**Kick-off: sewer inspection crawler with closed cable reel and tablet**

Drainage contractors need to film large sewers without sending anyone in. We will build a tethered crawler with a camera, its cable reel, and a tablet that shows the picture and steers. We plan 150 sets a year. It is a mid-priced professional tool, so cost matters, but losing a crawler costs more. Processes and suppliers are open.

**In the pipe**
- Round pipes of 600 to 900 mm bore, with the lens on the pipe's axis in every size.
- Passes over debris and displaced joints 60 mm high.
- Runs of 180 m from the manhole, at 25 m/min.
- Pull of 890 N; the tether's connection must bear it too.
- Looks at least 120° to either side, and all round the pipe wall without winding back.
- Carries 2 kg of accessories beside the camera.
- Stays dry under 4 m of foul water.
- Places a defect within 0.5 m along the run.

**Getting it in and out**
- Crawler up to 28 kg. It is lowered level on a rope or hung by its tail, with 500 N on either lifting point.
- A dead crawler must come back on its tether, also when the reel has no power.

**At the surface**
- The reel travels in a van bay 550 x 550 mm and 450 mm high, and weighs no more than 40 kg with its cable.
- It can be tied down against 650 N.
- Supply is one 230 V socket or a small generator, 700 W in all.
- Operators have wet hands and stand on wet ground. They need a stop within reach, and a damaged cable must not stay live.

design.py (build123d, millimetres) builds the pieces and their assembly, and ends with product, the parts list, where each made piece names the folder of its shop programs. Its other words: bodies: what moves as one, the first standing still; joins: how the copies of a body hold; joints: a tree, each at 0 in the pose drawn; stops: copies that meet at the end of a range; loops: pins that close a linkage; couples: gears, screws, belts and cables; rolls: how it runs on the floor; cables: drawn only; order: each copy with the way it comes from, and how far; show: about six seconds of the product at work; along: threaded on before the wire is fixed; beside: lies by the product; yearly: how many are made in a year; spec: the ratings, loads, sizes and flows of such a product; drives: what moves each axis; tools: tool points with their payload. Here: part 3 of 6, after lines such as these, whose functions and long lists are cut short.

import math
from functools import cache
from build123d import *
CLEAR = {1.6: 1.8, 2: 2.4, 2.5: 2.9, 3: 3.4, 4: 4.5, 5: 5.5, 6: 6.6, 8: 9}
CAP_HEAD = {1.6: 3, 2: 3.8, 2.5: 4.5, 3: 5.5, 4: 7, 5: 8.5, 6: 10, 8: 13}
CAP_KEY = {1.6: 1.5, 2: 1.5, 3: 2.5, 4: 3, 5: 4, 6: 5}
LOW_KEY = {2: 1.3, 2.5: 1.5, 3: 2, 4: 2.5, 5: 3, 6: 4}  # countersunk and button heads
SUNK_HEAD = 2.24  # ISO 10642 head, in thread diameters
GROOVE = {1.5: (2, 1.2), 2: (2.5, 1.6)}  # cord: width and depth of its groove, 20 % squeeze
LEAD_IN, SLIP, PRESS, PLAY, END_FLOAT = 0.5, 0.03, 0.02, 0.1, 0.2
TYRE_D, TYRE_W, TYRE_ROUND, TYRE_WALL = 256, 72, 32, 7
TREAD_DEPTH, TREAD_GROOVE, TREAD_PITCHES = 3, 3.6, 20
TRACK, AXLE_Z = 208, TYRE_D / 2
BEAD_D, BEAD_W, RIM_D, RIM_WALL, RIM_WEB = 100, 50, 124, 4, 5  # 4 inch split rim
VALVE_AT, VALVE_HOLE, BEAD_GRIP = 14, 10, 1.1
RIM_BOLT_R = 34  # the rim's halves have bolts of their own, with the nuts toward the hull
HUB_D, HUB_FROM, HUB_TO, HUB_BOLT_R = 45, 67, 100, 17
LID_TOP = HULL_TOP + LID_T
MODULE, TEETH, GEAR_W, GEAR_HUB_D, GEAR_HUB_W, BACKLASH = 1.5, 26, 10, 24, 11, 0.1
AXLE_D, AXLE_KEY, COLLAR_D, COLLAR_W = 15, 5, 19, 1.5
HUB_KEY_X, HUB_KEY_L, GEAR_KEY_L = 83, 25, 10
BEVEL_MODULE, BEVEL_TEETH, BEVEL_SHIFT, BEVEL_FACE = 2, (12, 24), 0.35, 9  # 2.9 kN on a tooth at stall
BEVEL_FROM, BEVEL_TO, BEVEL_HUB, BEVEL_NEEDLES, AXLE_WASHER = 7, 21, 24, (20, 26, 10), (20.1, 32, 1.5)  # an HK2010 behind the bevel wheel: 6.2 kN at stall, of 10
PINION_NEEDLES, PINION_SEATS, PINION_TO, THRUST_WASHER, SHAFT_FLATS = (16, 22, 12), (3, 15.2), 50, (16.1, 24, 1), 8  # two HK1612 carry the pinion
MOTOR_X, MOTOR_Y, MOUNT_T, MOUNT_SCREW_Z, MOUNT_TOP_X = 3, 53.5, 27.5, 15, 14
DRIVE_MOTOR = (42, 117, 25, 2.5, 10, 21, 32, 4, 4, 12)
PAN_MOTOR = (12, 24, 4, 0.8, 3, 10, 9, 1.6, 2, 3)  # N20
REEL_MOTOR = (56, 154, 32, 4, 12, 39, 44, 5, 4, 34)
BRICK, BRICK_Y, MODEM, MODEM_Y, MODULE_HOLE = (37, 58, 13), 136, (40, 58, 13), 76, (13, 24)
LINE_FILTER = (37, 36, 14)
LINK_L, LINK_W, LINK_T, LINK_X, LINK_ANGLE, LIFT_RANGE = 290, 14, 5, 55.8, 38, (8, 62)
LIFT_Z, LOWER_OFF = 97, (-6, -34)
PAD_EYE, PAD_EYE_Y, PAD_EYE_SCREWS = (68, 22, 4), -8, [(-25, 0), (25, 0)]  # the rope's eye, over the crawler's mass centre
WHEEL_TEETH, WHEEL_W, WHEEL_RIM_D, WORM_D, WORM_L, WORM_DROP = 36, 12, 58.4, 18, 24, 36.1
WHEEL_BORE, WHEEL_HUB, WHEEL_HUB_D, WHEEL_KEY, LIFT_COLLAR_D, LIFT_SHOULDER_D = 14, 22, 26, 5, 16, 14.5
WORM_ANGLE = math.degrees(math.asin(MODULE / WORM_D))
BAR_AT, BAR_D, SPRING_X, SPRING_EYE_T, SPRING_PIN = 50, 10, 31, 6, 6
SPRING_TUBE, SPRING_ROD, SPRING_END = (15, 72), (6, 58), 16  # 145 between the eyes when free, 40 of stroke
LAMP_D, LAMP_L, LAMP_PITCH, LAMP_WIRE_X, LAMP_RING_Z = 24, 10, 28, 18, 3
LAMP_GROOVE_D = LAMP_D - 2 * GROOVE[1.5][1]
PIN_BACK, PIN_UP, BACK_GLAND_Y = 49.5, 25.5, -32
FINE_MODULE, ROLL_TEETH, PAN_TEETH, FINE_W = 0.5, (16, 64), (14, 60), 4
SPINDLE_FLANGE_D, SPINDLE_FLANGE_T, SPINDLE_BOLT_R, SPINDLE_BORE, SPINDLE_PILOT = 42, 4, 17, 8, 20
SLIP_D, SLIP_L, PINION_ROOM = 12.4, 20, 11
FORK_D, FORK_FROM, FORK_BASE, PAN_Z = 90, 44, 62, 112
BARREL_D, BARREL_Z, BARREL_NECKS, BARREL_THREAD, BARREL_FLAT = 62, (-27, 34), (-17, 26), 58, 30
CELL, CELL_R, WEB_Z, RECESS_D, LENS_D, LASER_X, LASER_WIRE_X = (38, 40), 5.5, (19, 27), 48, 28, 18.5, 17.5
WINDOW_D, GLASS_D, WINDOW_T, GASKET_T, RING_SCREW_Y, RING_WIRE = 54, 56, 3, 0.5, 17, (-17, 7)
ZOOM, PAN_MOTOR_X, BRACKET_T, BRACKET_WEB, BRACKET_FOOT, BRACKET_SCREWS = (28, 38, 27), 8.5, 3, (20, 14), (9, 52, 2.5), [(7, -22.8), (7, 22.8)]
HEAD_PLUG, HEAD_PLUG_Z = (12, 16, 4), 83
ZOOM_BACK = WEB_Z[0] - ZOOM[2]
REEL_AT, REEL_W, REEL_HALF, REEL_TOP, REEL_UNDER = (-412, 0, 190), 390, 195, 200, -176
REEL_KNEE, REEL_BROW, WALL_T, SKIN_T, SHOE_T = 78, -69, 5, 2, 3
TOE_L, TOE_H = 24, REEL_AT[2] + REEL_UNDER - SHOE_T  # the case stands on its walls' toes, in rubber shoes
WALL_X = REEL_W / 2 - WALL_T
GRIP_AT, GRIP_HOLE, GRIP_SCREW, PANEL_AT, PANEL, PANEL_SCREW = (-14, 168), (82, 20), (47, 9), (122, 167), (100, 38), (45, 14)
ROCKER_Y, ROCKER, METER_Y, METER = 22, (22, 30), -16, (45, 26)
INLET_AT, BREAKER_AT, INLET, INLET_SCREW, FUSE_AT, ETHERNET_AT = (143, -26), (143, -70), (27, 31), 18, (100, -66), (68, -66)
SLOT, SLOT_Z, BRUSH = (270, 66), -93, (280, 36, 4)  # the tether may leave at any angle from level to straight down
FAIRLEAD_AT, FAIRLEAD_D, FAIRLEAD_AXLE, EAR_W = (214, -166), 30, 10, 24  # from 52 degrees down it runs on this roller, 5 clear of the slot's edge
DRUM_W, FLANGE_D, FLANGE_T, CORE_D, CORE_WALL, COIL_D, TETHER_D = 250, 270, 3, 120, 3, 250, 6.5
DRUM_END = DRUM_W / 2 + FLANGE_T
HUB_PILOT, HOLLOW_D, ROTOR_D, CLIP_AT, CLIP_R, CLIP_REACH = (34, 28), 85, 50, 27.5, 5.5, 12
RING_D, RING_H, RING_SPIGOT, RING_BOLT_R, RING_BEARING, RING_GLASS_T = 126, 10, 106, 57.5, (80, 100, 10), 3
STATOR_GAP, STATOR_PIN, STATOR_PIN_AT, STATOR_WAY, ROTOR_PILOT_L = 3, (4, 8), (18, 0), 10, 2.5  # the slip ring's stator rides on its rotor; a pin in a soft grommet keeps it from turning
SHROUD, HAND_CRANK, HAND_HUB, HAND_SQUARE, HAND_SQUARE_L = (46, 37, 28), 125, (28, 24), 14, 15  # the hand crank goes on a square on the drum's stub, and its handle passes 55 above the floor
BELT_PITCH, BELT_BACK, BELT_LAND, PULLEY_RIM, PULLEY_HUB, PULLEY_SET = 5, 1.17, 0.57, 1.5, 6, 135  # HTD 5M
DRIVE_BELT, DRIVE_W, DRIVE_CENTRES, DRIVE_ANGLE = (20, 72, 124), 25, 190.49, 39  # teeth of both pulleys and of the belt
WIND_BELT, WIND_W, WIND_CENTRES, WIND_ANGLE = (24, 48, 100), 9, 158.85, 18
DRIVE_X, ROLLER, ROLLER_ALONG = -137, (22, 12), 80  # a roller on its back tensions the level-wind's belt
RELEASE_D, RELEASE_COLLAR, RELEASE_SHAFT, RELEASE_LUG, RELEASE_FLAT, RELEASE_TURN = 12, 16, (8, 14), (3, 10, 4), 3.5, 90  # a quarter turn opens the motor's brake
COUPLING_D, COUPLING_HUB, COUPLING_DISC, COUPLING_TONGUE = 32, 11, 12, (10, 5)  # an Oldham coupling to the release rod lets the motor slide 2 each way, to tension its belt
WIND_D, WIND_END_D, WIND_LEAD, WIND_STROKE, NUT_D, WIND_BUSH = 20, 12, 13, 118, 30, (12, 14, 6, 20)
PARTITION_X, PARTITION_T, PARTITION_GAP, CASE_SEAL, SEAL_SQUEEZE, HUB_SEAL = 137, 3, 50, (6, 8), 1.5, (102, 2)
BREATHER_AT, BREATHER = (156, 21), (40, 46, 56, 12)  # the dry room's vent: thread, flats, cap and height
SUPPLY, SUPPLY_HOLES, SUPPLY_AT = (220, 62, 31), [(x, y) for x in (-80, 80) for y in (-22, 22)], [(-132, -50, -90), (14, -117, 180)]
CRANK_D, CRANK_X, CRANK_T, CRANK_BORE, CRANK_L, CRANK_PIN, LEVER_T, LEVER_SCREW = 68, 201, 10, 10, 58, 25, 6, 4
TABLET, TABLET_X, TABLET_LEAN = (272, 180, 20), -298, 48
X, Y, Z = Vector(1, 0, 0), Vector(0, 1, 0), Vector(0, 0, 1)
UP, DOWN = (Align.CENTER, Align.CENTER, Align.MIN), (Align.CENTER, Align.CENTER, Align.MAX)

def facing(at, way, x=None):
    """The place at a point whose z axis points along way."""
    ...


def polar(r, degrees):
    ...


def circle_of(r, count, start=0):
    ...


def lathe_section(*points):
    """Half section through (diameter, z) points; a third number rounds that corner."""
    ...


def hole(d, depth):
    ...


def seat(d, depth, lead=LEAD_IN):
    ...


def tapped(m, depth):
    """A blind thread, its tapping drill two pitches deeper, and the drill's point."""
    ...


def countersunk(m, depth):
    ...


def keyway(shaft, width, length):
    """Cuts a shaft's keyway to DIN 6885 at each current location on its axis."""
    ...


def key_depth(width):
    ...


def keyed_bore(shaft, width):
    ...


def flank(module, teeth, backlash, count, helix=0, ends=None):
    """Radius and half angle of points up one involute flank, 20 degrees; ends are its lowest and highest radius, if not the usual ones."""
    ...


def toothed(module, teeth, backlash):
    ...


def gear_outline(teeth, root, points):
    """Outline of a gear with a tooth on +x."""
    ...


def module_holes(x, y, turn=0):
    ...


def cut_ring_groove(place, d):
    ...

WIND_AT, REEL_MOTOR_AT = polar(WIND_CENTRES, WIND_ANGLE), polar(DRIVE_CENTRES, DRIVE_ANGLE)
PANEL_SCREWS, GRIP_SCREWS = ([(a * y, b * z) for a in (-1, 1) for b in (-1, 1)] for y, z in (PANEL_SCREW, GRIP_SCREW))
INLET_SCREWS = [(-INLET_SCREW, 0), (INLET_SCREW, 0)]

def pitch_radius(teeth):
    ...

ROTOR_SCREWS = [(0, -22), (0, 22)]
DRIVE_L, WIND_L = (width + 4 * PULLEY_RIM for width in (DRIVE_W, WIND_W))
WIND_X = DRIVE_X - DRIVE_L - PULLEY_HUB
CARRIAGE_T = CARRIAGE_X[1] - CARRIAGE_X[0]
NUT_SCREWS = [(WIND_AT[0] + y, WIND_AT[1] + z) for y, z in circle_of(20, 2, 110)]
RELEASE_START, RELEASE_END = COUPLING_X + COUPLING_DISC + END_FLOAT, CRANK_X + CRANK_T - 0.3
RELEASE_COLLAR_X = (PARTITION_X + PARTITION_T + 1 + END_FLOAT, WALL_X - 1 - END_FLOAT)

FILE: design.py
@cache
def make_release_rod():  # from the crank disc to the coupling; its collar lies between the bushes of partition and right wall
    d, step, (near, far) = RELEASE_SHAFT[0] - SLIP, RELEASE_START + COUPLING_HUB + 2, RELEASE_COLLAR_X
    with BuildPart() as rod:
        inner_end = [(0, RELEASE_START), (d - 1, RELEASE_START), (d, RELEASE_START + LEAD_IN), (d, step), (RELEASE_D - 1, step), (RELEASE_D, step + LEAD_IN)]
        collar = [(RELEASE_D, near), (RELEASE_COLLAR, near), (RELEASE_COLLAR, far), (RELEASE_D, far)]
        revolve(lathe_section(*inner_end, *collar, (RELEASE_D, CRANK_X - LEAD_IN), (RELEASE_D - 1, CRANK_X), (CRANK_BORE, CRANK_X), (CRANK_BORE, RELEASE_END - LEAD_IN), (CRANK_BORE - 1, RELEASE_END), (0, RELEASE_END)), Axis.Z)
        with Locations((RELEASE_FLAT, 0, RELEASE_START)):  # for the coupling's set screw
            Box(d, d, COUPLING_HUB, align=(Align.MIN, Align.CENTER, Align.MIN), mode=Mode.SUBTRACT)
        with Locations((0, 0, CRANK_X + CRANK_T / 2)):
            keyway(CRANK_BORE, 3, 8)
        with Locations((0, 0, RELEASE_END)):
            tapped(LEVER_SCREW, 8)
    return rod.part


@cache
def make_crank_disc():
    with BuildPart() as disc:
        revolve(lathe_section((CRANK_BORE + SLIP, 0), (CRANK_D - 2, 0), (CRANK_D, 1), (CRANK_D, CRANK_T, 3), (CRANK_BORE + SLIP, CRANK_T)), Axis.Z)
        extrude(keyed_bore(CRANK_BORE + SLIP, 3), amount=CRANK_T, mode=Mode.SUBTRACT)
        with Locations((0, -CRANK_PIN, CRANK_T)):
            hole(LEVER_SCREW, CRANK_T)
    return disc.part


@cache
def make_crank_lever():
    """Stands still while the reel runs; a quarter turn opens the brake and stops the drive, for winding by hand."""
    with BuildPart() as lever:
        with BuildSketch():
            SlotCenterPoint((0, -CRANK_L / 2), (0, 0), 14)
            with Locations((0, 0), (0, -CRANK_PIN)):
                Circle(CLEAR[LEVER_SCREW] / 2, mode=Mode.SUBTRACT)
            with Locations((0, -CRANK_L)):
                Circle(6 / 2, mode=Mode.SUBTRACT)
        extrude(amount=LEVER_T)
    return lever.part


# ---- Bought parts: fasteners, bearings and seals


def turned(*points):
    with BuildPart() as part:
        revolve(lathe_section(*points), Axis.Z)
    return part.part


def hexagon(flats, z0, z1, mode=Mode.ADD):
    with BuildSketch(Plane.XY.offset(z0)) as section:
        RegularPolygon(flats / 2, 6, major_radius=False)
    extrude(section.sketch, amount=z1 - z0, dir=Z, mode=mode)


def socket_screw(m, length, key, top, depth, *head):
    with BuildPart() as screw:
        revolve(lathe_section((0, -length), (0.8 * m, -length), (m, 0.1 * m - length), *head, (0, top)), Axis.Z)
        hexagon(key, top - depth, top, Mode.SUBTRACT)
    return screw.part


@cache
def make_cap_screw(m, length):  # ISO 4762
    return socket_screw(m, length, CAP_KEY[m], m, 0.55 * m, (m, 0), (CAP_HEAD[m], 0), (CAP_HEAD[m], 0.9 * m), (CAP_HEAD[m] - 0.2 * m, m))


@cache
def make_sunk_screw(m, length):  # ISO 10642
    return socket_screw(m, length, LOW_KEY[m], 0, 0.45 * m, (m, (1 - SUNK_HEAD) * m / 2), (SUNK_HEAD * m, 0))


@cache
def make_button_screw(m, length):  # ISO 7380
    d, h = {3: 5.7, 4: 7.6, 5: 9.5, 6: 10.5}[m], 0.55 * m
    return socket_screw(m, length, LOW_KEY[m], h, 0.35 * m, (m, 0), (d, 0), (d, 0.15 * h), (0.8 * d, 0.7 * h, m / 2), (0.5 * d, h))


@cache
def make_set_screw(m, length):  # ISO 4026
    return socket_screw(m, length, m / 2, 0, 0.4 * length, (m, 0))


@cache
def make_shoulder_screw(d, length, m, thread):  # ISO 7379
    head, top = {6: 10, 8: 13}[d], length + {6: 4.5, 8: 5.5}[d]
    return socket_screw(m, thread, d / 2, top, 3, (m, 0), (d - SLIP, 0), (d - SLIP, length), (head, length), (head, top - 0.5), (head - 1, top))


@cache
def make_ring(bore, outside, thick):  # washers, shims, sleeves
    return turned((bore, 0), (outside, 0), (outside, thick), (bore, thick))


@cache
def make_lock_nut(m, flats, body, top):  # ISO 7040
    with BuildPart() as nut:
        hexagon(flats, 0, body)
        revolve(lathe_section((0, body), (flats - 0.6, body), (flats - 0.6, top - 0.7), (flats - 2, top), (0, top)), Axis.Z)
        Cylinder(m / 2, top, align=UP, mode=Mode.SUBTRACT)
    return nut.part


@cache
def make_nut(m, flats, height):
    with BuildPart() as nut:
        hexagon(flats, 0, height)
        Cylinder(m / 2, height, align=UP, mode=Mode.SUBTRACT)
    return nut.part


@cache
def make_earth_lug():
    with BuildPart() as lug:
        with BuildSketch():
            Circle(4)
            Rectangle(4, 14, align=(Align.CENTER, Align.MIN))
            Circle(4.3 / 2, mode=Mode.SUBTRACT)
        extrude(amount=0.8)
        with Locations(facing((0, 8, 2), Y)):
            Cylinder(1.8, 8, align=UP)
    return lug.part


@cache
def make_earth_stud():  # self-clinching; its head sinks flush into the sheet and is not drawn
    return turned((0, 0), (4, 0), (4, 9.5), (3.1, 10), (0, 10))


CLIP_LEGS = 1.6


@cache
def make_p_clip():
    """Rubber-lined, shut round the tether, which runs along x; its legs lie on z = 0."""
    with BuildPart() as clip:
        with BuildSketch(Plane.YZ):
            Rectangle(CLIP_REACH + 6, CLIP_LEGS, align=(Align.MIN, Align.MIN))
            with Locations((0, CLIP_R)):
                Circle(CLIP_R)
                Circle(TETHER_D / 2, mode=Mode.SUBTRACT)
        extrude(amount=6, both=True)
        with Locations((0, CLIP_REACH, CLIP_LEGS)):
            hole(5.3, CLIP_LEGS)
    return clip.part


@cache
def make_spring_pin(d, length):  # ISO 8752, as pressed into its hole
    with BuildPart() as pin:
        half = [(d + 2 * PRESS, length / 2 - d / 5), (0.88 * d, length / 2), (0.6 * d, length / 2)]
        revolve(lathe_section(*[(size, -z) for size, z in half[::-1]], *half), Axis.Z)
        Box(d, d / 8, length, align=(Align.MIN, Align.CENTER, Align.CENTER), mode=Mode.SUBTRACT)
    return pin.part


@cache
def make_standoff(m, flats, length, stud=0):
    with BuildPart() as post:
        hexagon(flats, 0, length)
        with Locations((0, 0, length)):
            hole(m, min(length - 1, 2.5 * m))
        if stud:
            Cylinder(m / 2, stud, align=DOWN)
        else:
            Cylinder(m / 2, 2.5 * m, align=UP, mode=Mode.SUBTRACT)
    return post.part


@cache
def make_key(shaft, width, length, ends=SlotOverall):  # DIN 6885 A, or B with square ends, as it lies in a shaft along z
    with BuildPart() as key:
        with BuildSketch(Plane.YZ.offset(shaft / 2 - key_depth(width))):
            ends(length, width, rotation=90)
        extrude(amount=width)
    return key.part


@cache
def make_circlip(groove, thick, width):  # DIN 471
    with BuildPart() as clip:
        with BuildSketch():
            with Locations((-0.25, 0)):
                Circle(groove / 2 + width - 0.25)
            with Locations((groove / 2 + 1.8, -2.2), (groove / 2 + 1.8, 2.2)):
                Circle(1.8)
                Circle(0.85, mode=Mode.SUBTRACT)
            Circle(groove / 2, mode=Mode.SUBTRACT)
            Rectangle(groove, 1.2, align=(Align.MIN, Align.CENTER), mode=Mode.SUBTRACT)
        extrude(amount=thick)
    return clip.part


@cache
def make_dowel(d, length):  # ISO 8734
    return turned((0, 0), (0.9 * d, 0), (d, d / 5), (d, length - d / 16), (7 * d / 8, length), (0, length))


@cache
def make_needle_bearing(bore, outside, width):
    return make_ring(bore + 0.04, outside, width)


@cache
def make_tolerance_ring(bore, outside, width):  # its waves are drawn as a plain wall, as fitted
    return make_ring(bore - 2 * PRESS, outside + 2 * PRESS, width)


def race(bore, outside):
    return bore + 0.32 * (outside - bore)


@cache
def make_inner_ring(bore, outside, width):
    return make_ring(bore, race(bore, outside), width)


@cache
def make_outer_ring(bore, outside, width):
    """With its two seals, which lie a little under the faces."""
    gap, land = race(bore, outside) + 0.1, outside - 0.25 * (outside - bore)
    return turned((gap, 0.3), (land, 0.3), (land, 0), (outside - 0.6, 0), (outside, 0.3), (outside, width - 0.3), (outside - 0.6, width), (land, width), (land, width - 0.3), (gap, width - 0.3))


@cache
def make_shaft_seal(bore, outside, width):
    """DIN 3760, open toward +z, so that the water presses its lip on. Sold 0.2 over its seat, and drawn as fitted"""
    wall = (outside - bore) / 4
    return turned((bore, 0.85 * width), (bore + wall, 0.9 * width), (bore + 1.6 * wall, 0.3 * width), (outside - wall, 0.3 * width), (outside - wall, width), (outside, width), (outside, 0), (bore, 0), (bore + 0.6 * wall, 0.3 * width), (bore, 0.65 * width))


@cache
def make_double_seal(bore, outside, width):
    """A sprung lip each way, with grease between them. Sold 0.2 over its seat, and drawn as fitted"""
    wall = (outside - bore) / 4
    half = [(bore + 0.6 * wall, 0.6), (bore, 0.8), (bore, 0.9), (bore + wall, 0.95), (bore + 1.6 * wall, 0.62), (outside - wall, 0.62), (outside - wall, 1), (outside, 1)]
    return turned(*[(d, z * width) for d, z in half], *[(d, (1 - z) * width) for d, z in half[::-1]])


@cache
def make_flanged_bush(bore, outside, length, flange):
    return turned((bore + 0.04, 1 - length), (outside - 0.5, 1 - length), (outside, 1.8 - length), (outside, 0), (flange, 0), (flange, 1), (bore + 0.04, 1))


@cache
def make_o_ring(middle):
    with BuildPart() as ring:
        Torus(middle / 2, 1.5 / 2)
    return ring.part


@cache
def make_cord(width, length, radius, cord):
    with BuildPart() as ring:
        with BuildSketch(mode=Mode.PRIVATE) as middle:
            RectangleRounded(width, length, radius)
        path = middle.sketch.faces()[0].outer_wire()
        with BuildSketch(Plane(path @ 0, z_dir=path % 0)):
            Circle(cord / 2)
        sweep(path=path)
    return ring.part


# ---- Bought parts: drives


@cache
def make_gear_motor(d, length, boss_d, boss_h, shaft_d, shaft_l, circle, m, screws, encoder):
    """Planetary gearhead, motor can and encoder cap; the shaft leaves along +z."""
    head = 0.4 * length
    with BuildPart() as motor:
        revolve(lathe_section((0, -length - encoder), (d - 4, -length - encoder), (d - 3, -length), (d - 1, -length), (d - 1, -head), (d, -head), (d, 0), (boss_d, 0), (boss_d, boss_h), (shaft_d + PLAY, boss_h), (shaft_d + PLAY, -shaft_d), (0, -shaft_d)), Axis.Z)
        with Locations(*circle_of(circle / 2, screws)):
            hole(m, 2 * m)
    return motor.part


@cache
def make_motor_shaft(d, length, boss_d, boss_h, shaft_d, shaft_l, *rest, key=0, pin=None, flats=0):
    with BuildPart() as shaft:
        revolve(lathe_section((0, PLAY - shaft_d), (shaft_d, PLAY - shaft_d), (shaft_d, shaft_l - 0.3), (shaft_d - 0.6, shaft_l), (0, shaft_l)), Axis.Z)
        if key:
            with Locations((0, 0, shaft_l - 13)):
                keyway(shaft_d, key, 20)
        elif pin:  # its diameter, and how far from the motor's face
            with Locations(facing((0, shaft_d / 2, pin[1]), Y)):
                hole(pin[0], shaft_d)
        elif flats:
            with Locations(*[(0, s * (flats + shaft_d) / 2, boss_h + 0.5) for s in (1, -1)]):
                Box(shaft_d, shaft_d, shaft_l, align=UP, mode=Mode.SUBTRACT)
        else:
            with Locations((0, shaft_d / 2 - 0.5, boss_h + 2)):
                Box(shaft_d, 1, shaft_l, align=(Align.CENTER, Align.MIN, Align.MIN), mode=Mode.SUBTRACT)
    return shaft.part


@cache
def make_pan_motor():
    with BuildPart() as motor:
        Box(12, 10, 9, align=DOWN)
        Cylinder(6, PAN_MOTOR[1] + PAN_MOTOR[9], align=DOWN)
        Box(12, 10, 60, mode=Mode.INTERSECT)
        Cylinder(PAN_MOTOR[2] / 2, PAN_MOTOR[3], align=UP)
        Cylinder((PAN_MOTOR[4] + PLAY) / 2, 2 * PAN_MOTOR[4], mode=Mode.SUBTRACT)
        with Locations(*circle_of(PAN_MOTOR[6] / 2, 2)):
            hole(1.6, 2.5)
    return motor.part


@cache
def make_fine_pinion(teeth):
    with BuildPart() as pinion:
        extrude(toothed(FINE_MODULE, teeth, BACKLASH), amount=FINE_W, dir=Z)
        with BuildSketch():  # D bore for a 3 mm shaft: the flat drives it, retaining compound keeps it on
            Circle(1.5 + SLIP / 2)
            with Locations((0, 2 + SLIP / 2)):
                Rectangle(3, 2, mode=Mode.SUBTRACT)
        extrude(amount=FINE_W, mode=Mode.SUBTRACT)
    return pinion.part


def bevel_gear(teeth, mate, shift, heel, back, hub):
    """Straight teeth that run toward the origin, from the equivalent spur gear on the back cone; that cone ends at z = heel."""
    cone, lift = math.atan(teeth / mate), shift * BEVEL_MODULE
    cos, sin, r, h = math.cos(cone), math.sin(cone), BEVEL_MODULE * teeth / 2, BEVEL_MODULE * mate / 2
    inner, addendum, pressure = 1 - BEVEL_FACE / math.hypot(r, h), BEVEL_MODULE + lift, math.radians(20)
    root = r / cos + lift - 1.25 * BEVEL_MODULE
    points = flank(BEVEL_MODULE, teeth / cos, 1.5 * BACKLASH - 2 * lift * math.tan(pressure), 3, ends=(max(root, r / cos * math.cos(pressure)), r / cos + addendum))[1]
    seen = lambda radius, z: radius * cos * z / (h - (radius - r / cos) * sin)
    tip, deep = (2 * (r + addendum * cos), h - addendum * sin), (2 * (r - (heel - h) * cos / sin), heel)
    with BuildPart() as gear:
        revolve(lathe_section((0, inner * heel), (inner * deep[0], inner * heel), (inner * tip[0], inner * tip[1]), tip, deep, (hub, heel), (hub, back), (0, back)), Axis.Z)
        loft([Pos(0, 0, z) * gear_outline(teeth, seen(root, z), [(seen(p, z), a / cos) for p, a in points]) for z in (h / 2, back + 1)], ruled=True, mode=Mode.INTERSECT)
    return gear.part


@cache
def make_bevel_pinion():
    with BuildPart() as pinion:
        add(bevel_gear(*BEVEL_TEETH, BEVEL_SHIFT, MOTOR_Y - MOUNT_T - THRUST_WASHER[2], PINION_TO, PINION_NEEDLES[0]), rotation=(0, 0, 180 / BEVEL_TEETH[0]))
        with BuildSketch(Plane.XY.offset(MOTOR_Y - DRIVE_MOTOR[5] - 0.5)):  # the shaft's two flats drive it
            Circle((DRIVE_MOTOR[4] + SLIP) / 2)
            Rectangle(2 * DRIVE_MOTOR[4], SHAFT_FLATS + SLIP, mode=Mode.INTERSECT)
        extrude(amount=DRIVE_MOTOR[5], mode=Mode.SUBTRACT)
    return pinion.part


@cache
def make_bevel_wheel():
    with BuildPart() as wheel:
        add(bevel_gear(*BEVEL_TEETH[::-1], -BEVEL_SHIFT, BEVEL_TO - MOTOR_X - 1, BEVEL_TO - MOTOR_X, BEVEL_HUB))
        with Locations((0, 0, BEVEL_FROM - MOTOR_X)):
            Cylinder(BEVEL_HUB / 2, BEVEL_TO - BEVEL_FROM, align=UP)
        extrude(keyed_bore(AXLE_D, AXLE_KEY), amount=BEVEL_TO, mode=Mode.SUBTRACT)
    return wheel.part


def throat_section(z):
    """The worm wheel's teeth, so far from its middle plane; they wrap round the worm."""
    wrap = lambda r: WORM_DROP - math.sqrt(r**2 - z**2)
    root, tip, shift = wrap(WORM_D / 2 + 1.25 * MODULE), min(wrap(WORM_D / 2 - MODULE), WHEEL_RIM_D / 2), wrap(WORM_D / 2) - WORM_DROP + WORM_D / 2
    points = flank(MODULE, WHEEL_TEETH, BACKLASH - 0.45 * shift, 3, WORM_ANGLE, (root + 0.25, tip))[1]
    twist = z * math.tan(math.radians(WORM_ANGLE)) / (WORM_DROP - WORM_D / 2)
    return Location((0, 0, z), (0, 0, math.degrees(twist))) * gear_outline(WHEEL_TEETH, root, points)


@cache
def make_worm_wheel():
    with BuildPart() as wheel:
        loft([throat_section(k * WHEEL_W / 4) for k in range(-2, 3)], ruled=True)
        Cylinder(WHEEL_HUB_D / 2, WHEEL_HUB)
        extrude(keyed_bore(WHEEL_BORE + SLIP, WHEEL_KEY), amount=WHEEL_HUB, both=True, mode=Mode.SUBTRACT)
    return wheel.part


def belt_run(drum, other, centres, angle):
    """Radii, the angle of the spans' feet, a span's length, the first tooth's place, and the far pulley's phase."""
    r1, r2 = pitch_radius(drum), pitch_radius(other)
    foot = math.acos((r1 - r2) / centres)
    span, first = centres * math.sin(foot), -r1 * (math.radians(angle) + foot) % BELT_PITCH
    return r1, r2, foot, span, first, angle + math.degrees((first - 2 * r1 * (math.pi - foot) - span) % BELT_PITCH / r2 - foot)


DRIVE_RUN, WIND_RUN = (DRIVE_BELT[1], DRIVE_BELT[0], DRIVE_CENTRES, DRIVE_ANGLE), (*WIND_BELT[:2], WIND_CENTRES, WIND_ANGLE)


@cache
def make_belt(teeth, width, drum, other, centres, angle):
    r1, r2, foot, span, first, phase = belt_run(drum, other, centres, angle)
    wrap1, wrap2, far = 2 * r1 * (math.pi - foot), 2 * r2 * foot, Vector(centres, 0)
    way = lambda a: Vector(math.cos(a), math.sin(a))

    def point(s, out):
        s %= wrap1 + wrap2 + 2 * span
        if s < wrap1:
            return way(foot + s / r1) * (r1 + out)
        if s < wrap1 + span:
            return way(-foot) * (r1 + out) + way(math.pi / 2 - foot) * (s - wrap1)
        if s < wrap1 + span + wrap2:
            return far + way((s - wrap1 - span) / r2 - foot) * (r2 + out)
        return far + way(foot) * (r2 + out) + way(math.pi / 2 + foot) * (s - wrap1 - span - wrap2)

    back = [point(s, BELT_BACK) for s in (0, wrap1 / 2, wrap1, wrap1 + span, wrap1 + span + wrap2 / 2, wrap1 + span + wrap2)]
    outside = Wire([Edge.make_three_point_arc(*back[:3]), Edge.make_line(*back[2:4]), Edge.make_three_point_arc(*back[3:]), Edge.make_line(back[5], back[0])])
    humps = [[point(first + k * BELT_PITCH + ds, -BELT_LAND - deep) for ds, deep in ((-1.4, 0), (0, 1.8), (1.4, 0))] for k in range(teeth)]
    inside = Wire([e for a, b in zip(humps, humps[1:] + humps[:1]) for e in (Edge.make_three_point_arc(*a), Edge.make_line(a[2], b[0]))])
    with BuildPart() as belt:
        extrude(Face(outside, [inside]), amount=width / 2, dir=Z, both=True)
    return belt.part


@cache
def make_pulley(teeth, length, bore, key, phase=0, hub=0, set_screw=0):
    """Teeth and rims from z = 0; a hub lies under them."""
    r, step = pitch_radius(teeth) - BELT_LAND, 360 / teeth
    half, at = math.degrees(1.62 / r), lambda radius, a: Vector(polar(radius, phase + a))
    edges = [Edge.make_three_point_arc(*arc) for a in (k * step for k in range(teeth)) for arc in ((at(r, a - half), at(r - 2.16, a), at(r, a + half)), (at(r, a + half), at(r, a + step / 2), at(r, a + step - half)))]
    with BuildPart() as pulley:
        extrude(Face(Wire(edges)), amount=length, dir=Z)
        with Locations((0, 0, 0), (0, 0, length - PULLEY_RIM)):
            Cylinder(r + 2.6, PULLEY_RIM, align=UP)
        if hub:
            Cylinder(hub / 2, PULLEY_HUB, align=DOWN)
        extrude(keyed_bore(bore, key), amount=length, both=True, mode=Mode.SUBTRACT)
        if set_screw:
            with Locations(Rot(0, 0, PULLEY_SET) * facing((0, 0, -PULLEY_HUB / 2), X)):
                Cylinder(set_screw / 2, r, align=UP, mode=Mode.SUBTRACT)
    return pulley.part


ROLLER_FROM = WALL_X + WIND_X - (WIND_L + ROLLER[1]) / 2

@cache
def make_roller_stud():
    top = ROLLER_FROM + ROLLER[1]
    return turned((0, -15), (6, -15), (6, 0), (14, 0), (14, ROLLER_FROM - PLAY), (8, ROLLER_FROM - PLAY), (8, top + PLAY), (12, top + PLAY), (12, top + 2), (0, top + 2))


@cache
def make_roller():
    return turned((8.05, ROLLER_FROM), (ROLLER[0], ROLLER_FROM), (ROLLER[0], ROLLER_FROM + ROLLER[1]), (8.05, ROLLER_FROM + ROLLER[1]))


@cache
def make_fairlead_axle():
    with BuildPart() as axle:
        Cylinder(FAIRLEAD_AXLE / 2, 2 * WALL_X)
        with Locations(*[facing((0, 0, s * WALL_X), s * Z) for s in (1, -1)]):
            hole(6, 15)
    return axle.part


@cache
def make_fairlead_roller():
    half = [(FAIRLEAD_AXLE + PLAY, WALL_X - 0.5), (FAIRLEAD_AXLE + 6, WALL_X - 0.5), (FAIRLEAD_AXLE + 6, WALL_X - 2), (FAIRLEAD_D, WALL_X - 2, 1.5)]
    return turned(*half, *[(d, -z, *corner) for d, z, *corner in half[::-1]])


WIND_SHOULDER = WIND_X + PULLEY_HUB
WIND_KEY_X = (WIND_SHOULDER + WIND_X - WIND_L) / 2


@cache
def make_wind_screw():  # its crossed grooves and the nut's pawl are not drawn
    right, ends = PARTITION_X - 1.5, (-REEL_W / 2 - 1, PARTITION_X + WIND_BUSH[2])
    with BuildPart() as screw:
        revolve(lathe_section((0, ends[0]), (WIND_END_D, ends[0]), (WIND_END_D, WIND_SHOULDER), (WIND_D, WIND_SHOULDER), (WIND_D, right), (WIND_END_D, right), (WIND_END_D, ends[1]), (0, ends[1])), Axis.Z)
        with Locations((0, 0, WIND_KEY_X)):
            keyway(WIND_END_D, 4, 20)
    return screw.part


NUT_FLANGE = 5


@cache
def make_wind_nut():
    with BuildPart() as nut:
        Cylinder(NUT_D / 2, CARRIAGE_T, align=UP)
        with BuildSketch():
            Circle(NUT_D / 2 + 1)
            SlotCenterPoint((0, 0), Vector(NUT_SCREWS[0]) - WIND_AT, 10)
            with Locations(*[Vector(p) - WIND_AT for p in NUT_SCREWS]):
                Circle(CLEAR[4] / 2, mode=Mode.SUBTRACT)
        extrude(amount=-NUT_FLANGE)
        Cylinder(WIND_D / 2 + PLAY / 2, 3 * CARRIAGE_T, mode=Mode.SUBTRACT)
    return nut.part


def release_lug(*turns):
    """The release shaft's lug, or the room that it sweeps between two turns."""
    width, reach, _ = RELEASE_LUG
    with BuildSketch() as lug:
        for turn in turns:
            with Locations(Rot(0, 0, turn)):
                Rectangle(reach + len(turns) - 1, width, align=(Align.MIN, Align.CENTER))
        if len(turns) > 1:
            Polygon((0, 0), *[polar(reach + 1, turns[0] + (turns[1] - turns[0]) * k / 4) for k in range(5)], align=None)
    return lug.sketch


@cache
def make_reel_motor():
    """The brake's release shaft leaves its back."""
    back = -REEL_MOTOR[1] - REEL_MOTOR[9]
    with BuildPart() as motor:
        add(make_gear_motor(*REEL_MOTOR), rotation=(0, 0, 45 - DRIVE_ANGLE))
        with Locations(facing((0, 0, back), -Z)):
            hole(RELEASE_SHAFT[0] + PLAY, 12)
        extrude(Pos(0, 0, back) * release_lug(0, RELEASE_TURN), amount=RELEASE_LUG[2] + PLAY, dir=Z, mode=Mode.SUBTRACT)
    return motor.part


@cache
def make_release_shaft():
    (d, length), back = RELEASE_SHAFT, -REEL_MOTOR[1] - REEL_MOTOR[9]
    with BuildPart() as shaft:
        revolve(lathe_section((0, back - length), (d - 1, back - length), (d - SLIP, back - length + LEAD_IN), (d - SLIP, back + 11.9), (0, back + 11.9)), Axis.Z)
        extrude(Pos(0, 0, back) * release_lug(0), amount=RELEASE_LUG[2], dir=Z)
        with Locations((0, -RELEASE_FLAT, back - length)):
            Box(d, d, COUPLING_HUB, align=(Align.CENTER, Align.MAX, Align.MIN), mode=Mode.SUBTRACT)
    return shaft.part


@cache
def make_coupling_hub():
    width, height = COUPLING_TONGUE
    with BuildPart() as hub:
        with BuildSketch(Plane.XY.offset(COUPLING_HUB)):
            Circle(COUPLING_D / 2)
            Rectangle(COUPLING_D + 2, width, mode=Mode.INTERSECT)
        extrude(amount=height)
        Cylinder(COUPLING_D / 2, COUPLING_HUB, align=UP)
        with Locations(facing((0, 0, 0), -Z)):
            seat(RELEASE_SHAFT[0], COUPLING_HUB + LEAD_IN)
        with Locations(facing((0, COUPLING_D / 2, COUPLING_HUB / 2), Y)):
            hole(4, COUPLING_D / 2)
    return hub.part


@cache
def make_coupling_disc():
    """The hubs' tongues slide in its two crossed slots."""
    width, height = COUPLING_TONGUE
    with BuildPart() as disc:
        Cylinder(COUPLING_D / 2, COUPLING_DISC, align=UP)
        Box(COUPLING_D + 2, width + SLIP, height, align=UP, mode=Mode.SUBTRACT)
        with Locations((0, 0, COUPLING_DISC)):
            Box(width + SLIP, COUPLING_D + 2, height, align=DOWN, mode=Mode.SUBTRACT)
    return disc.part


def spring_end(*body):
    """An eye about the y axis at the origin, and what follows it along z."""
    with BuildPart() as part:
        with BuildSketch(Plane.XZ):
            Circle(SPRING_PIN)
            Rectangle(SPRING_PIN + 2, SPRING_END, align=(Align.CENTER, Align.MIN))
            Circle(SPRING_PIN / 2 + PLAY / 2, mode=Mode.SUBTRACT)
        extrude(amount=SPRING_EYE_T / 2, both=True)
        revolve(lathe_section((0, SPRING_END), *body), Axis.Z)
    return part.part


@cache
def make_spring_tube():
    (d, length), bore = SPRING_TUBE, SPRING_ROD[0] + PLAY
    return spring_end((d, SPRING_END, 2), (d, SPRING_END + length, 1), (bore, SPRING_END + length), (bore, SPRING_END + 14), (0, SPRING_END + 14))


@cache
def make_spring_rod():
    return spring_end((SPRING_ROD[0], SPRING_END), (SPRING_ROD[0], SPRING_END + SPRING_ROD[1]), (0, SPRING_END + SPRING_ROD[1]))


# ---- Bought parts: tyres, optics and electrics


def tyre_section(under):
    """The casing, so far under its outside."""
    r, side = TYRE_D / 2 - under, TYRE_W / 2 - under
    bead, crown, widest = BEAD_W / 2 - under, TYRE_W / 2 - TYRE_ROUND, TYRE_D / 2 - TYRE_ROUND
    with BuildSketch(Plane.XZ) as section:
        with BuildLine():
            Polyline((RIM_D / 2 + 0.5, bead), (BEAD_D / 2 - BEAD_GRIP + under, bead), (BEAD_D / 2 - BEAD_GRIP + under, -bead), (RIM_D / 2 + 0.5, -bead))
            Line((r, -crown), (r, crown))
            for s in (1, -1):
                TangentArc((r, s * crown), (widest, s * side), tangent=(0, s))
                TangentArc((widest, s * side), (RIM_D / 2 + 0.5, s * bead), tangent=(-1, 0))
        make_face()
    return section.sketch


@cache
def make_tyre():  # 3.00-4, chevron road tread; casing and inner tube are drawn as one wall
    pitch = math.pi * TYRE_D / TREAD_PITCHES
    strokes = [((-0.25, 5), (0.25, -5)), ((0.25, -5), (0.75, 5))]  # in pitches round, and mm across
    for s, start in ((1, -0.25), (-1, 0.25)):
        strokes += [((start, s * 5), (start - 0.4, s * 20)), ((start - 0.4, s * 20), (start - 0.55, s * 38)), ((start + 0.15, s * 17), (start - 0.05, s * 38))]
    with BuildPart() as grooves:  # one pitch of the pattern
        for a, b in strokes:
            middle = (a[0] + b[0]) / 2
            with BuildSketch(Plane.YZ.rotated((0, 0, middle * 360 / TREAD_PITCHES)).offset(TYRE_D / 2 - TYRE_ROUND + 6)):
                SlotCenterPoint((0, (a[1] + b[1]) / 2), ((b[0] - middle) * pitch, b[1]), TREAD_GROOVE)
            extrude(amount=TYRE_ROUND)
    with BuildPart() as tyre:
        revolve(tyre_section(0), Axis.Z)
        with PolarLocations(0, TREAD_PITCHES):
            add(grooves.part, mode=Mode.SUBTRACT)
        revolve(tyre_section(TREAD_DEPTH), Axis.Z)
        revolve(tyre_section(TYRE_WALL), Axis.Z, mode=Mode.SUBTRACT)
    return tyre.part


@cache
def make_tyre_valve():  # TR87, bent
    with BuildPart() as valve:
        revolve(lathe_section((0, BEAD_GRIP - 0.3), (VALVE_HOLE - 0.4, BEAD_GRIP - 0.3), (VALVE_HOLE - 0.4, 7), (6, 8), (6, 15), (0, 15)), Axis.Z)
        with Locations(facing((0, -3, 12), Y)):
            Cylinder(3, 17, align=UP)
            with Locations((0, 0, 11)):
                Cylinder(4.5, 9, align=UP)
    return valve.part


@cache
def make_lamp():
    d, near, far = LAMP_D - 2 * SLIP, LAMP_RING_Z - GROOVE[1.5][0] / 2, LAMP_RING_Z + GROOVE[1.5][0] / 2
    return turned((0, 0), (d, 0), (d, near), (LAMP_GROOVE_D, near), (LAMP_GROOVE_D, far), (d, far), (d, LAMP_L), (d - 4, LAMP_L), (8, LAMP_L - 4), (0, LAMP_L - 4))


@cache
def make_lamp_emitter():
    return turned((0, LAMP_L - 4), (7, LAMP_L - 4), (7, LAMP_L - 1, 2.5), (0, LAMP_L - 1))


@cache
def make_window():
    return turned((0, 0), (GLASS_D, 0), (GLASS_D, WINDOW_T), (0, WINDOW_T))


@cache
def make_zoom_camera():
    front = BARREL_Z[1] - 1
    with BuildPart() as camera:
        with BuildSketch(Plane.XY.offset(ZOOM_BACK)):
            RectangleRounded(*ZOOM[:2], 2)
        extrude(amount=ZOOM[2])
        revolve(lathe_section((0, WEB_Z[0]), (LENS_D, WEB_Z[0]), (LENS_D, front), (LENS_D - 3, front), (LENS_D - 6, front - 3), (10, front - 1.5, 12), (0, front - 1.5)), Axis.Z)
        with Locations((0, -RING_SCREW_Y, WEB_Z[0]), (0, RING_SCREW_Y, WEB_Z[0])):
            hole(2, 7.5)
    return camera.part


@cache
def make_laser():
    return turned((0, 0), (6, 0), (6, 7), (2, 7), (2, 6), (0, 6))


@cache
def make_slug(d, length):  # a magnet, a Hall switch
    return turned((0, 0), (d, 0), (d, length), (0, length))


@cache
def make_head_plug():  # both halves, latched
    with BuildPart() as plug:
        Box(*HEAD_PLUG, align=UP)
        with Locations((0, 0, HEAD_PLUG[2])):
            Box(HEAD_PLUG[0], 0.4, 0.5, align=DOWN, mode=Mode.SUBTRACT)
    return plug.part


@cache
def make_roll_slip_ring():
    return turned((0, -SLIP_L), (SLIP_D, -SLIP_L), (SLIP_D, 0), (5.1, 0), (5.1, -6), (0, -6))


@cache
def make_roll_slip_rotor():
    return turned((0, -5.9), (5, -5.9), (5, 0.3), (SPINDLE_BORE - 2 * SLIP, 0.3), (SPINDLE_BORE - 2 * SLIP, 8), (0, 8))


REEL_SLIP_L = REEL_W / 2 + RING_H - STATOR_GAP - DRUM_END


@cache
def make_reel_slip_ring():
    with BuildPart() as stator:
        revolve(lathe_section((14.1, 12), (44, 12), (44, REEL_SLIP_L), (24, REEL_SLIP_L), (24, REEL_SLIP_L - 8), (0, REEL_SLIP_L - 8), (0, 30), (14.1, 30)), Axis.Z)
        with Locations((*STATOR_PIN_AT, REEL_SLIP_L)):
            add(make_dowel(*STATOR_PIN))
    return stator.part


@cache
def make_reel_slip_rotor():
    pilot = HUB_PILOT[0] + 2 * PLAY
    with BuildPart() as rotor:
        revolve(lathe_section((0, -ROTOR_PILOT_L), (pilot - 1, -ROTOR_PILOT_L), (pilot, LEAD_IN - ROTOR_PILOT_L), (pilot, 0), (ROTOR_D, 0), (ROTOR_D, 6), (14, 6), (14, 29.9), (0, 29.9)), Axis.Z)
        with Locations(*[(x, y, 6) for x, y in ROTOR_SCREWS]):
            hole(3, 6)
    return rotor.part


ENCODER = (25, 22, 9, 3, 6, 24, 18, 3, 2, 3)


def bulkhead(m, thread, flats, *outside):
    """A threaded fitting whose collar has a groove for its O-ring."""
    with BuildPart() as fitting:
        revolve(lathe_section((0, -thread), (m, -thread), (m, 0), (m + 6, 0), (m + 6, 1.8), (m, 1.8), (m, 4.5), *outside), Axis.Z)
        hexagon(flats, 0, 4.5)
        cut_ring_groove(facing((0, 0, 0), -Z), m + GROOVE[1.5][0])
    return fitting.part


@cache
def make_gland():  # M12 x 1.5, brass
    with BuildPart() as gland:
        add(bulkhead(12, 6, 14, (12, 16), (13.5, 16), (10, 19), (0, 19)))
        hexagon(14, 7, 16)
        Cylinder(3.25, 50, mode=Mode.SUBTRACT)
    return gland.part


@cache
def make_eye_bolt():  # DIN 580 M8
    with BuildPart() as eye:
        revolve(lathe_section((0, -13), (8, -13), (8, 0), (20, 0), (20, 3), (13, 6), (0, 6)), Axis.Z)
        with Locations(facing((0, 0, 18.5), X)):
            Torus(14, 4)
    return eye.part


@cache
def make_pad_eye():
    length, width, thick = PAD_EYE
    with BuildPart() as eye:
        with Locations(facing((0, 0, thick + 4), Y)):
            Torus(13, 3)
        split(bisect_by=Plane.XY.offset(thick / 2))
        with BuildSketch():
            SlotOverall(length, width)
        extrude(amount=thick)
        with Locations(*[(x, y, thick) for x, y in PAD_EYE_SCREWS]):
            countersunk(6, thick)
    return eye.part


@cache
def make_tether_socket():
    return bulkhead(20, 13, 24, (18, 4.5), (18, 16), (12, 16), (12, 8), (0, 8))


@cache
def make_tether_plug():
    return turned((18, 5), (24, 5), (24, 22), (19, 23), (19, 48), (15, 50), (9, 85), (TETHER_D, 85), (TETHER_D, 50), (0, 50), (0, 8.2), (11.8, 8.2), (11.8, 16), (18, 16))


@cache
def make_rear_camera():
    return bulkhead(12, 13, 15, (14, 4.5), (14, 10), (10, 10), (9, 9), (0, 9))


@cache
def make_fill_valve():
    return bulkhead(10, 8, 13, (7.7, 4.5), (7.7, 7), (10, 7), (10, 17, 2), (0, 17))


@cache
def make_module(width, length, height):  # a cased module with two fixing holes
    with BuildPart() as module:
        with BuildSketch():
            RectangleRounded(width, length, 2)
            with Locations(*module_holes(0, 0)):
                Circle(CLEAR[3] / 2, mode=Mode.SUBTRACT)
        extrude(amount=height)
    return module.part


FILTER_OFF = (BRICK[1] - LINE_FILTER[1]) / 2


@cache
def make_line_filter():  # lies on a converter, under one of its screws
    with BuildPart() as module:
        with BuildSketch():
            with Locations((0, FILTER_OFF)):
                RectangleRounded(*LINE_FILTER[:2], 2)
            with Locations(MODULE_HOLE):
                Circle(CLEAR[3] / 2, mode=Mode.SUBTRACT)
        extrude(amount=LINE_FILTER[2])
    return module.part


@cache
def make_power_supply():
    with BuildPart() as supply:
        Box(*SUPPLY, align=UP)
        with Locations(*[(s * SUPPLY[0] / 2, 0, SUPPLY[2]) for s in (1, -1)]):  # over the terminals: mains at -x, 48 V at +x
            Box(30, SUPPLY[1] - 14, 28, mode=Mode.SUBTRACT)
        with Locations(*[facing((x, y, 0), -Z) for x, y in SUPPLY_HOLES]):
            hole(4, 4)
    return supply.part


def panel_part(cut_out, deep, rim, rise, corner=0.2):
    """A body in a rectangular cut-out, and its bezel on z = 0."""
    with BuildPart() as part:
        with BuildSketch():
            RectangleRounded(*cut_out, corner)
        extrude(amount=-deep)
        with BuildSketch():
            RectangleRounded(*rim, 2)
        extrude(amount=rise)
    return part.part


@cache
def make_rocker_switch():
    with BuildPart() as switch:
        add(panel_part([side + 0.06 for side in ROCKER], 24, (ROCKER[0] + 3, ROCKER[1] + 2), 2))
        with BuildSketch(Plane.YZ):
            Polygon((-11, 2), (11, 2), (11, 7), (0, 4), (-11, 3.5), align=None)
        extrude(amount=8, both=True)
    return switch.part


@cache
def make_meter():
    with BuildPart() as meter:
        add(panel_part([side + 0.06 for side in METER], 20, (METER[0] + 3, METER[1] + 3), 2))
        with Locations((0, 0, 2)):
            Box(METER[0] - 6, METER[1] - 6, 1, mode=Mode.SUBTRACT)
    return meter.part


@cache
def make_mains_inlet():
    with BuildPart() as inlet:
        add(panel_part((INLET[0] - 0.4, INLET[1] - 0.4), 22, (2 * INLET_SCREW + 8, INLET[1] + 3), 3, 2))
        with BuildSketch(Plane.XY.offset(3)):
            Polygon((-12, -4), (12, -4), (12, 8), (8, 12), (-8, 12), (-12, 8), align=None)
        extrude(amount=-17, mode=Mode.SUBTRACT)
        with Locations((-7, 2, -14), (7, 2, -14), (0, 6, -14)):
            Box(2, 4, 12, align=UP)
        with Locations(*[(x, y, 3) for x, y in INLET_SCREWS]):
            hole(CLEAR[3], 3)
    return inlet.part


@cache
def make_breaker():
    with BuildPart() as breaker:
        add(panel_part((INLET[0] - 0.4, INLET[1] - 0.4), 36, (2 * INLET_SCREW + 8, INLET[1] + 3), 3, 2))
        with Locations((0, -7, 3), (0, 7, 3)):  # test and reset, under a boot
            Cylinder(5, 4, align=UP)
        with Locations(*[(x, y, 3) for x, y in INLET_SCREWS]):
            hole(CLEAR[3], 3)
    return breaker.part


@cache
def make_fuse_holder():
    return bulkhead(12, 22, 15, (15, 4.5), (15, 14, 2), (0, 14))


@cache
def make_ethernet_socket():
    return bulkhead(12, 15, 15, (12, 14), (8.3, 14), (8.3, 6), (0, 6))


@cache
def make_aerial():
    return bulkhead(12, 12, 15, (46, 4.5), (46, 19, 8), (0, 19))


@cache
def make_breather():
    m, flats, cap, height = BREATHER
    return bulkhead(m, 11, flats, (cap, 4.5), (cap, height, 2), (0, height))


@cache
def make_hand_crank():
    """Its handle is folded onto the arm."""
    d, length = HAND_HUB
    with BuildPart() as crank:
        Cylinder(d / 2, length, align=UP)
        with BuildSketch(Plane.XY.offset(length)):
            SlotCenterPoint((0, HAND_CRANK / 2), (0, 0), 22)
        extrude(amount=-10)
        with Locations(facing((0, HAND_CRANK + 8, length + 9), -Y)):
            Cylinder(10, 85, align=UP)
        Box(HAND_SQUARE, HAND_SQUARE, length, align=UP, mode=Mode.SUBTRACT)
    return crank.part


@cache
def make_star_knob():
    with BuildPart() as knob:
        revolve(lathe_section((0, -30), (6, -30), (6, 0), (22, 0), (22, 9), (40, 12), (40, 22, 3), (0, 22)), Axis.Z)
        with PolarLocations(23, 7):
            Cylinder(6, 22, align=UP, mode=Mode.SUBTRACT)
    return knob.part


@cache
def make_shroud_plug():
    tube, bore, _ = SHROUD
    return turned((0, 0), (bore - 5, 0), (bore - 5, -8), (bore - 1, -8), (bore + 0.4, -6), (bore + 0.4, 0), (tube, 0), (tube, 3, 1), (0, 3))


@cache
def make_shoe():
    with BuildPart() as shoe:
        Box(WALL_T + 2 * SHOE_T, TOE_L - 2, 2 * SHOE_T + 2, align=UP)
        with Locations((0, 0, SHOE_T)):
            Box(WALL_T, TOE_L, TOE_H, align=UP, mode=Mode.SUBTRACT)
    return shoe.part


@cache
def make_brush():  # its bristles are drawn as a plain strip
    with BuildPart() as brush:
        Box(*BRUSH, align=UP)
    return brush.part


@cache
def make_stop_button():
    return turned((0, -47), (21, -47), (21, -16), (22, -16), (22, 0), (29.5, 0), (29.5, 11), (18, 11), (18, 22), (30, 25), (30, 39, 5), (0, 39))


@cache
def make_stop_nut():
    return make_ring(22, 29, 6)


@cache
def make_reset_button():
    with BuildPart() as button:
        revolve(lathe_section((0, -26), (14, -26), (14, -15), (16, -15), (16, 0), (18, 0), (18, 1.2), (16.4, 2), (12.4, 2), (12.4, 1), (12, 1), (12, 2.3), (0, 2.3)), Axis.Z)
        with Locations((-4, 0, -26), (4, 0, -26)):
            Box(0.5, 2.8, 7, align=DOWN)
    return button.part


@cache
def make_grip():
    with BuildPart() as grip:
        add(panel_part((GRIP_HOLE[0] - 0.4, GRIP_HOLE[1] - 0.4), 20, (2 * GRIP_SCREW[0] + 12, GRIP_HOLE[1] + 10), 3, 4))
        with BuildSketch(Plane.XY.offset(3)):
            RectangleRounded(GRIP_HOLE[0] - 4, GRIP_HOLE[1] - 4, 3)
        extrude(amount=-21, mode=Mode.SUBTRACT)
        with Locations(*[(x, y, 3) for x, y in GRIP_SCREWS]):
            hole(CLEAR[4], 3)
    return grip.part


@cache
def make_crank_knob():
    return turned((0, -LEVER_T), (6, -LEVER_T), (6, 0), (12, 0), (16, 16, 3), (0, 16))


@cache
def make_tether_coil():  # its ten layers are drawn as one solid
    turns = int(DRUM_W / TETHER_D)
    half = turns * TETHER_D / 2
    with BuildPart() as coil:
        with BuildSketch(Plane.XZ):
            Polygon((CORE_D / 2, -half), ((COIL_D - TETHER_D) / 2, -half), ((COIL_D - TETHER_D) / 2, half), (CORE_D / 2, half), align=None)
            with Locations(((COIL_D - TETHER_D) / 2, 0)):
                with GridLocations(0, TETHER_D, 1, turns):
                    Circle(TETHER_D / 2 - PLAY)
        revolve(axis=Axis.Z)
    return coil.part


SCREEN = (TABLET[0] - 30, TABLET[1] - 28, 1.5)


@cache
def make_tablet():
    width, height, thick = TABLET
    with BuildPart() as tablet:
        with BuildSketch(Plane.XY.offset(1.5)):
            RectangleRounded(width - 6, height - 6, 12)
        extrude(amount=thick - 3)
        fillet(tablet.edges().filter_by(Plane.XY), 3)
        with BuildSketch() as corners:  # rubber bumpers
            Rectangle(width, height)
            chamfer(corners.vertices(), 9)
            Rectangle(width - 68, height, mode=Mode.SUBTRACT)
            Rectangle(width, height - 68, mode=Mode.SUBTRACT)
            RectangleRounded(width - 22, height - 22, 6, mode=Mode.SUBTRACT)
        extrude(amount=thick)
        with BuildSketch(Plane.XY.offset(thick - 1.5 - SCREEN[2])):
            RectangleRounded(SCREEN[0] + 2.4, SCREEN[1] + 2.4, 5.2)
        extrude(amount=thick, mode=Mode.SUBTRACT)
        with Locations((width / 2 - 3, 0, thick / 2)):  # keys
            with GridLocations(0, 24, 1, 3):
                Box(3, 16, 5)
    return tablet.part


@cache
def make_screen():
    with BuildPart() as screen:
        with BuildSketch(Plane.XY.offset(TABLET[2] - 1.5 - SCREEN[2])):
            RectangleRounded(*SCREEN[:2], 4)
        extrude(amount=SCREEN[2] - 0.3)
    return screen.part


# ---- Where every copy goes, in the order of assembly
# Every screw of the crawler, and every screw on a turning part of the reel, goes in with medium threadlocker.

AT, BODIES, JOINS, JOINTS, STOPS, COUPLES, LOOPS, ORDER = {}, {"hull": []}, [], [], [], [], [], []
CAP, SUNK, BUTTON = "Cap screw", "Countersunk screw", "Button screw"
FLIP = Rot(180, 0, 0)


def xyz(vector):
    return [round(c, 4) for c in vector]


def spot(place, *point):
    return xyz((place * Pos(*point or (0, 0, 0))).position)


def heading(place, way=Z):
    return xyz((place * Pos(way)).position - place.position)


def put(piece, body, place, **joins):
    """One more copy of a piece on a body; press="Hull-1" joins it to that copy."""
    AT.setdefault(piece, []).append(place)
    copy = f"{piece}-{len(AT[piece])}"
    BODIES.setdefault(body, []).append(copy)
    JOINS.extend([copy, other, kind] for kind, other in joins.items())
    return copy


def bring(steps, copies, frame, way, travel):
    """A straight move from way, or a list of moves from the place outward, both in the frame given."""
    move = {"path": [heading(frame, Vector(v)) for v in way]} if isinstance(way, list) else {"from": heading(frame, way), "travel": travel}
    steps.append({"put": copies, **move})


def fit(steps, piece, body, place, travel=40, way=Z, **joins):
    copy = put(piece, body, place, **joins)
    bring(steps, [copy], place, way, travel)
    return copy


def fit_all(steps, piece, body, frame, points, travel=40, way=Z, **joins):
    copies = [put(piece, body, frame * Pos(*p), **joins) for p in points]
    bring(steps, copies, frame, way, travel)
    return copies


def screw(steps, kind, m, length, body, frame, points=((0, 0),)):
    return fit_all(steps, f"{kind} M{m}x{length}", body, frame, points, length + 6)


def mount(steps, name, group, frame, way, travel=40):
    ORDER.append({"group": name, "steps": group})
    bring(steps, ["@" + name], frame, way, travel)


def unit(steps, parts, place, travel=40, way=Z):
    """The fixed and the moving part of something bought, as (piece, body)."""
    copies = [put(piece, body, place) for piece, body in parts]
    bring(steps, copies, place, way, travel)
    return copies


def bearing(steps, name, fixed, turning, place, travel=40, way=Z):
    return unit(steps, [(f"Bearing {name} outer ring", fixed), (f"Bearing {name} inner ring", turning)], place, travel, way)


def seated(rings, housing, shaft):
    JOINS.extend([[rings[0], housing, "press"], [rings[1], shaft, "press"]])


def fit_sealed(steps, piece, m, body, place):
    """A threaded fitting, on the O-ring under its collar."""
    fit(steps, f"Fitting O-ring {m}", body, place * up(0.6), 15)
    fit(steps, piece, body, place, 25)


def hinge(name, on, place, way=Z, **more):
    JOINTS.append({"name": name, "type": "hinge", "on": on, "moves": name, "at": spot(place), "axis": heading(place, way), **more})


def stops(name, *between):
    """The two copies meet at both ends of the joint's range."""
    STOPS.extend({"joint": name, "at": at, "between": list(between)} for joint in JOINTS if joint["name"] == name for at in joint["range"])


def mesh(follows, drive, ratio, *between):
    COUPLES.append({"follows": follows, "drive": drive, "ratio": ratio, "between": list(between)})


def up(z):
    return Pos(0, 0, z)


WORLD, HULL = Location(), Pos(0, 0, AXLE_Z)
SIDES = {"right": HULL, "left": HULL * Rot(0, 0, 180)}
LID = HULL * up(LID_TOP)
LINK_WAY = Vector(0, *polar(1, 180 - LINK_ANGLE))
ARM = HULL * facing((0, 0, LIFT_Z), X, LINK_WAY)
LOWER = Pos(0, *LOWER_OFF) * ARM
HEAD = facing((ARM * Pos(LINK_L, 0)).position - (0, PIN_BACK, PIN_UP), -Y)
PAN = HEAD * up(PAN_Z)
REEL = Pos(*REEL_AT)
DRUM = REEL * facing((0, 0, 0), X)
STEPS, MOTORS, TYRES = [], {}, []
BOND_TURNS = (-180, -135, 0, 45)  # the lugs that earth the right wall, the top cover, the left wall and the front cover


def fit_wheel(side, end, body, axle):
    group, middle = [], axle * up(TRACK / 2)
    hub = fit(group, "Wheel hub", body, axle * up(HUB_FROM))
    inner = fit(group, "Rim half", body, middle * FLIP, way=-Z)
    tyre = fit(group, "Tyre", body, middle * (Location() if side == "right" else Rot(0, 180, 0)), 90, Z if side == "right" else -Z, press=inner)
    TYRES.append([body, tyre])
    fit(group, "Rim half", body, middle, 60)
    screw(group, CAP, 5, 20, body, middle * up(RIM_WEB), circle_of(RIM_BOLT_R, 4, 45))
    fit_all(group, "Lock nut M5", body, middle * FLIP * up(RIM_WEB), circle_of(RIM_BOLT_R, 4, 45), 30)
    fit(group, "Tyre valve", body, middle * facing((BEAD_D / 2, 0, VALVE_AT), -X, -Y), way=[(0, 0, 9), (0, 40, 0)], glue=tyre)
    screw(group, CAP, 5, 16, body, middle * up(RIM_WEB - 1), circle_of(HUB_BOLT_R, 4, 45))
    fit(STEPS, "Key 5x25", body, axle * up(HUB_KEY_X), 15, X)
    mount(STEPS, f"{side} {end} wheel", group, axle, Z, 60)
    screw(STEPS, CAP, 6, 20, body, middle * up(RIM_WEB - 1))
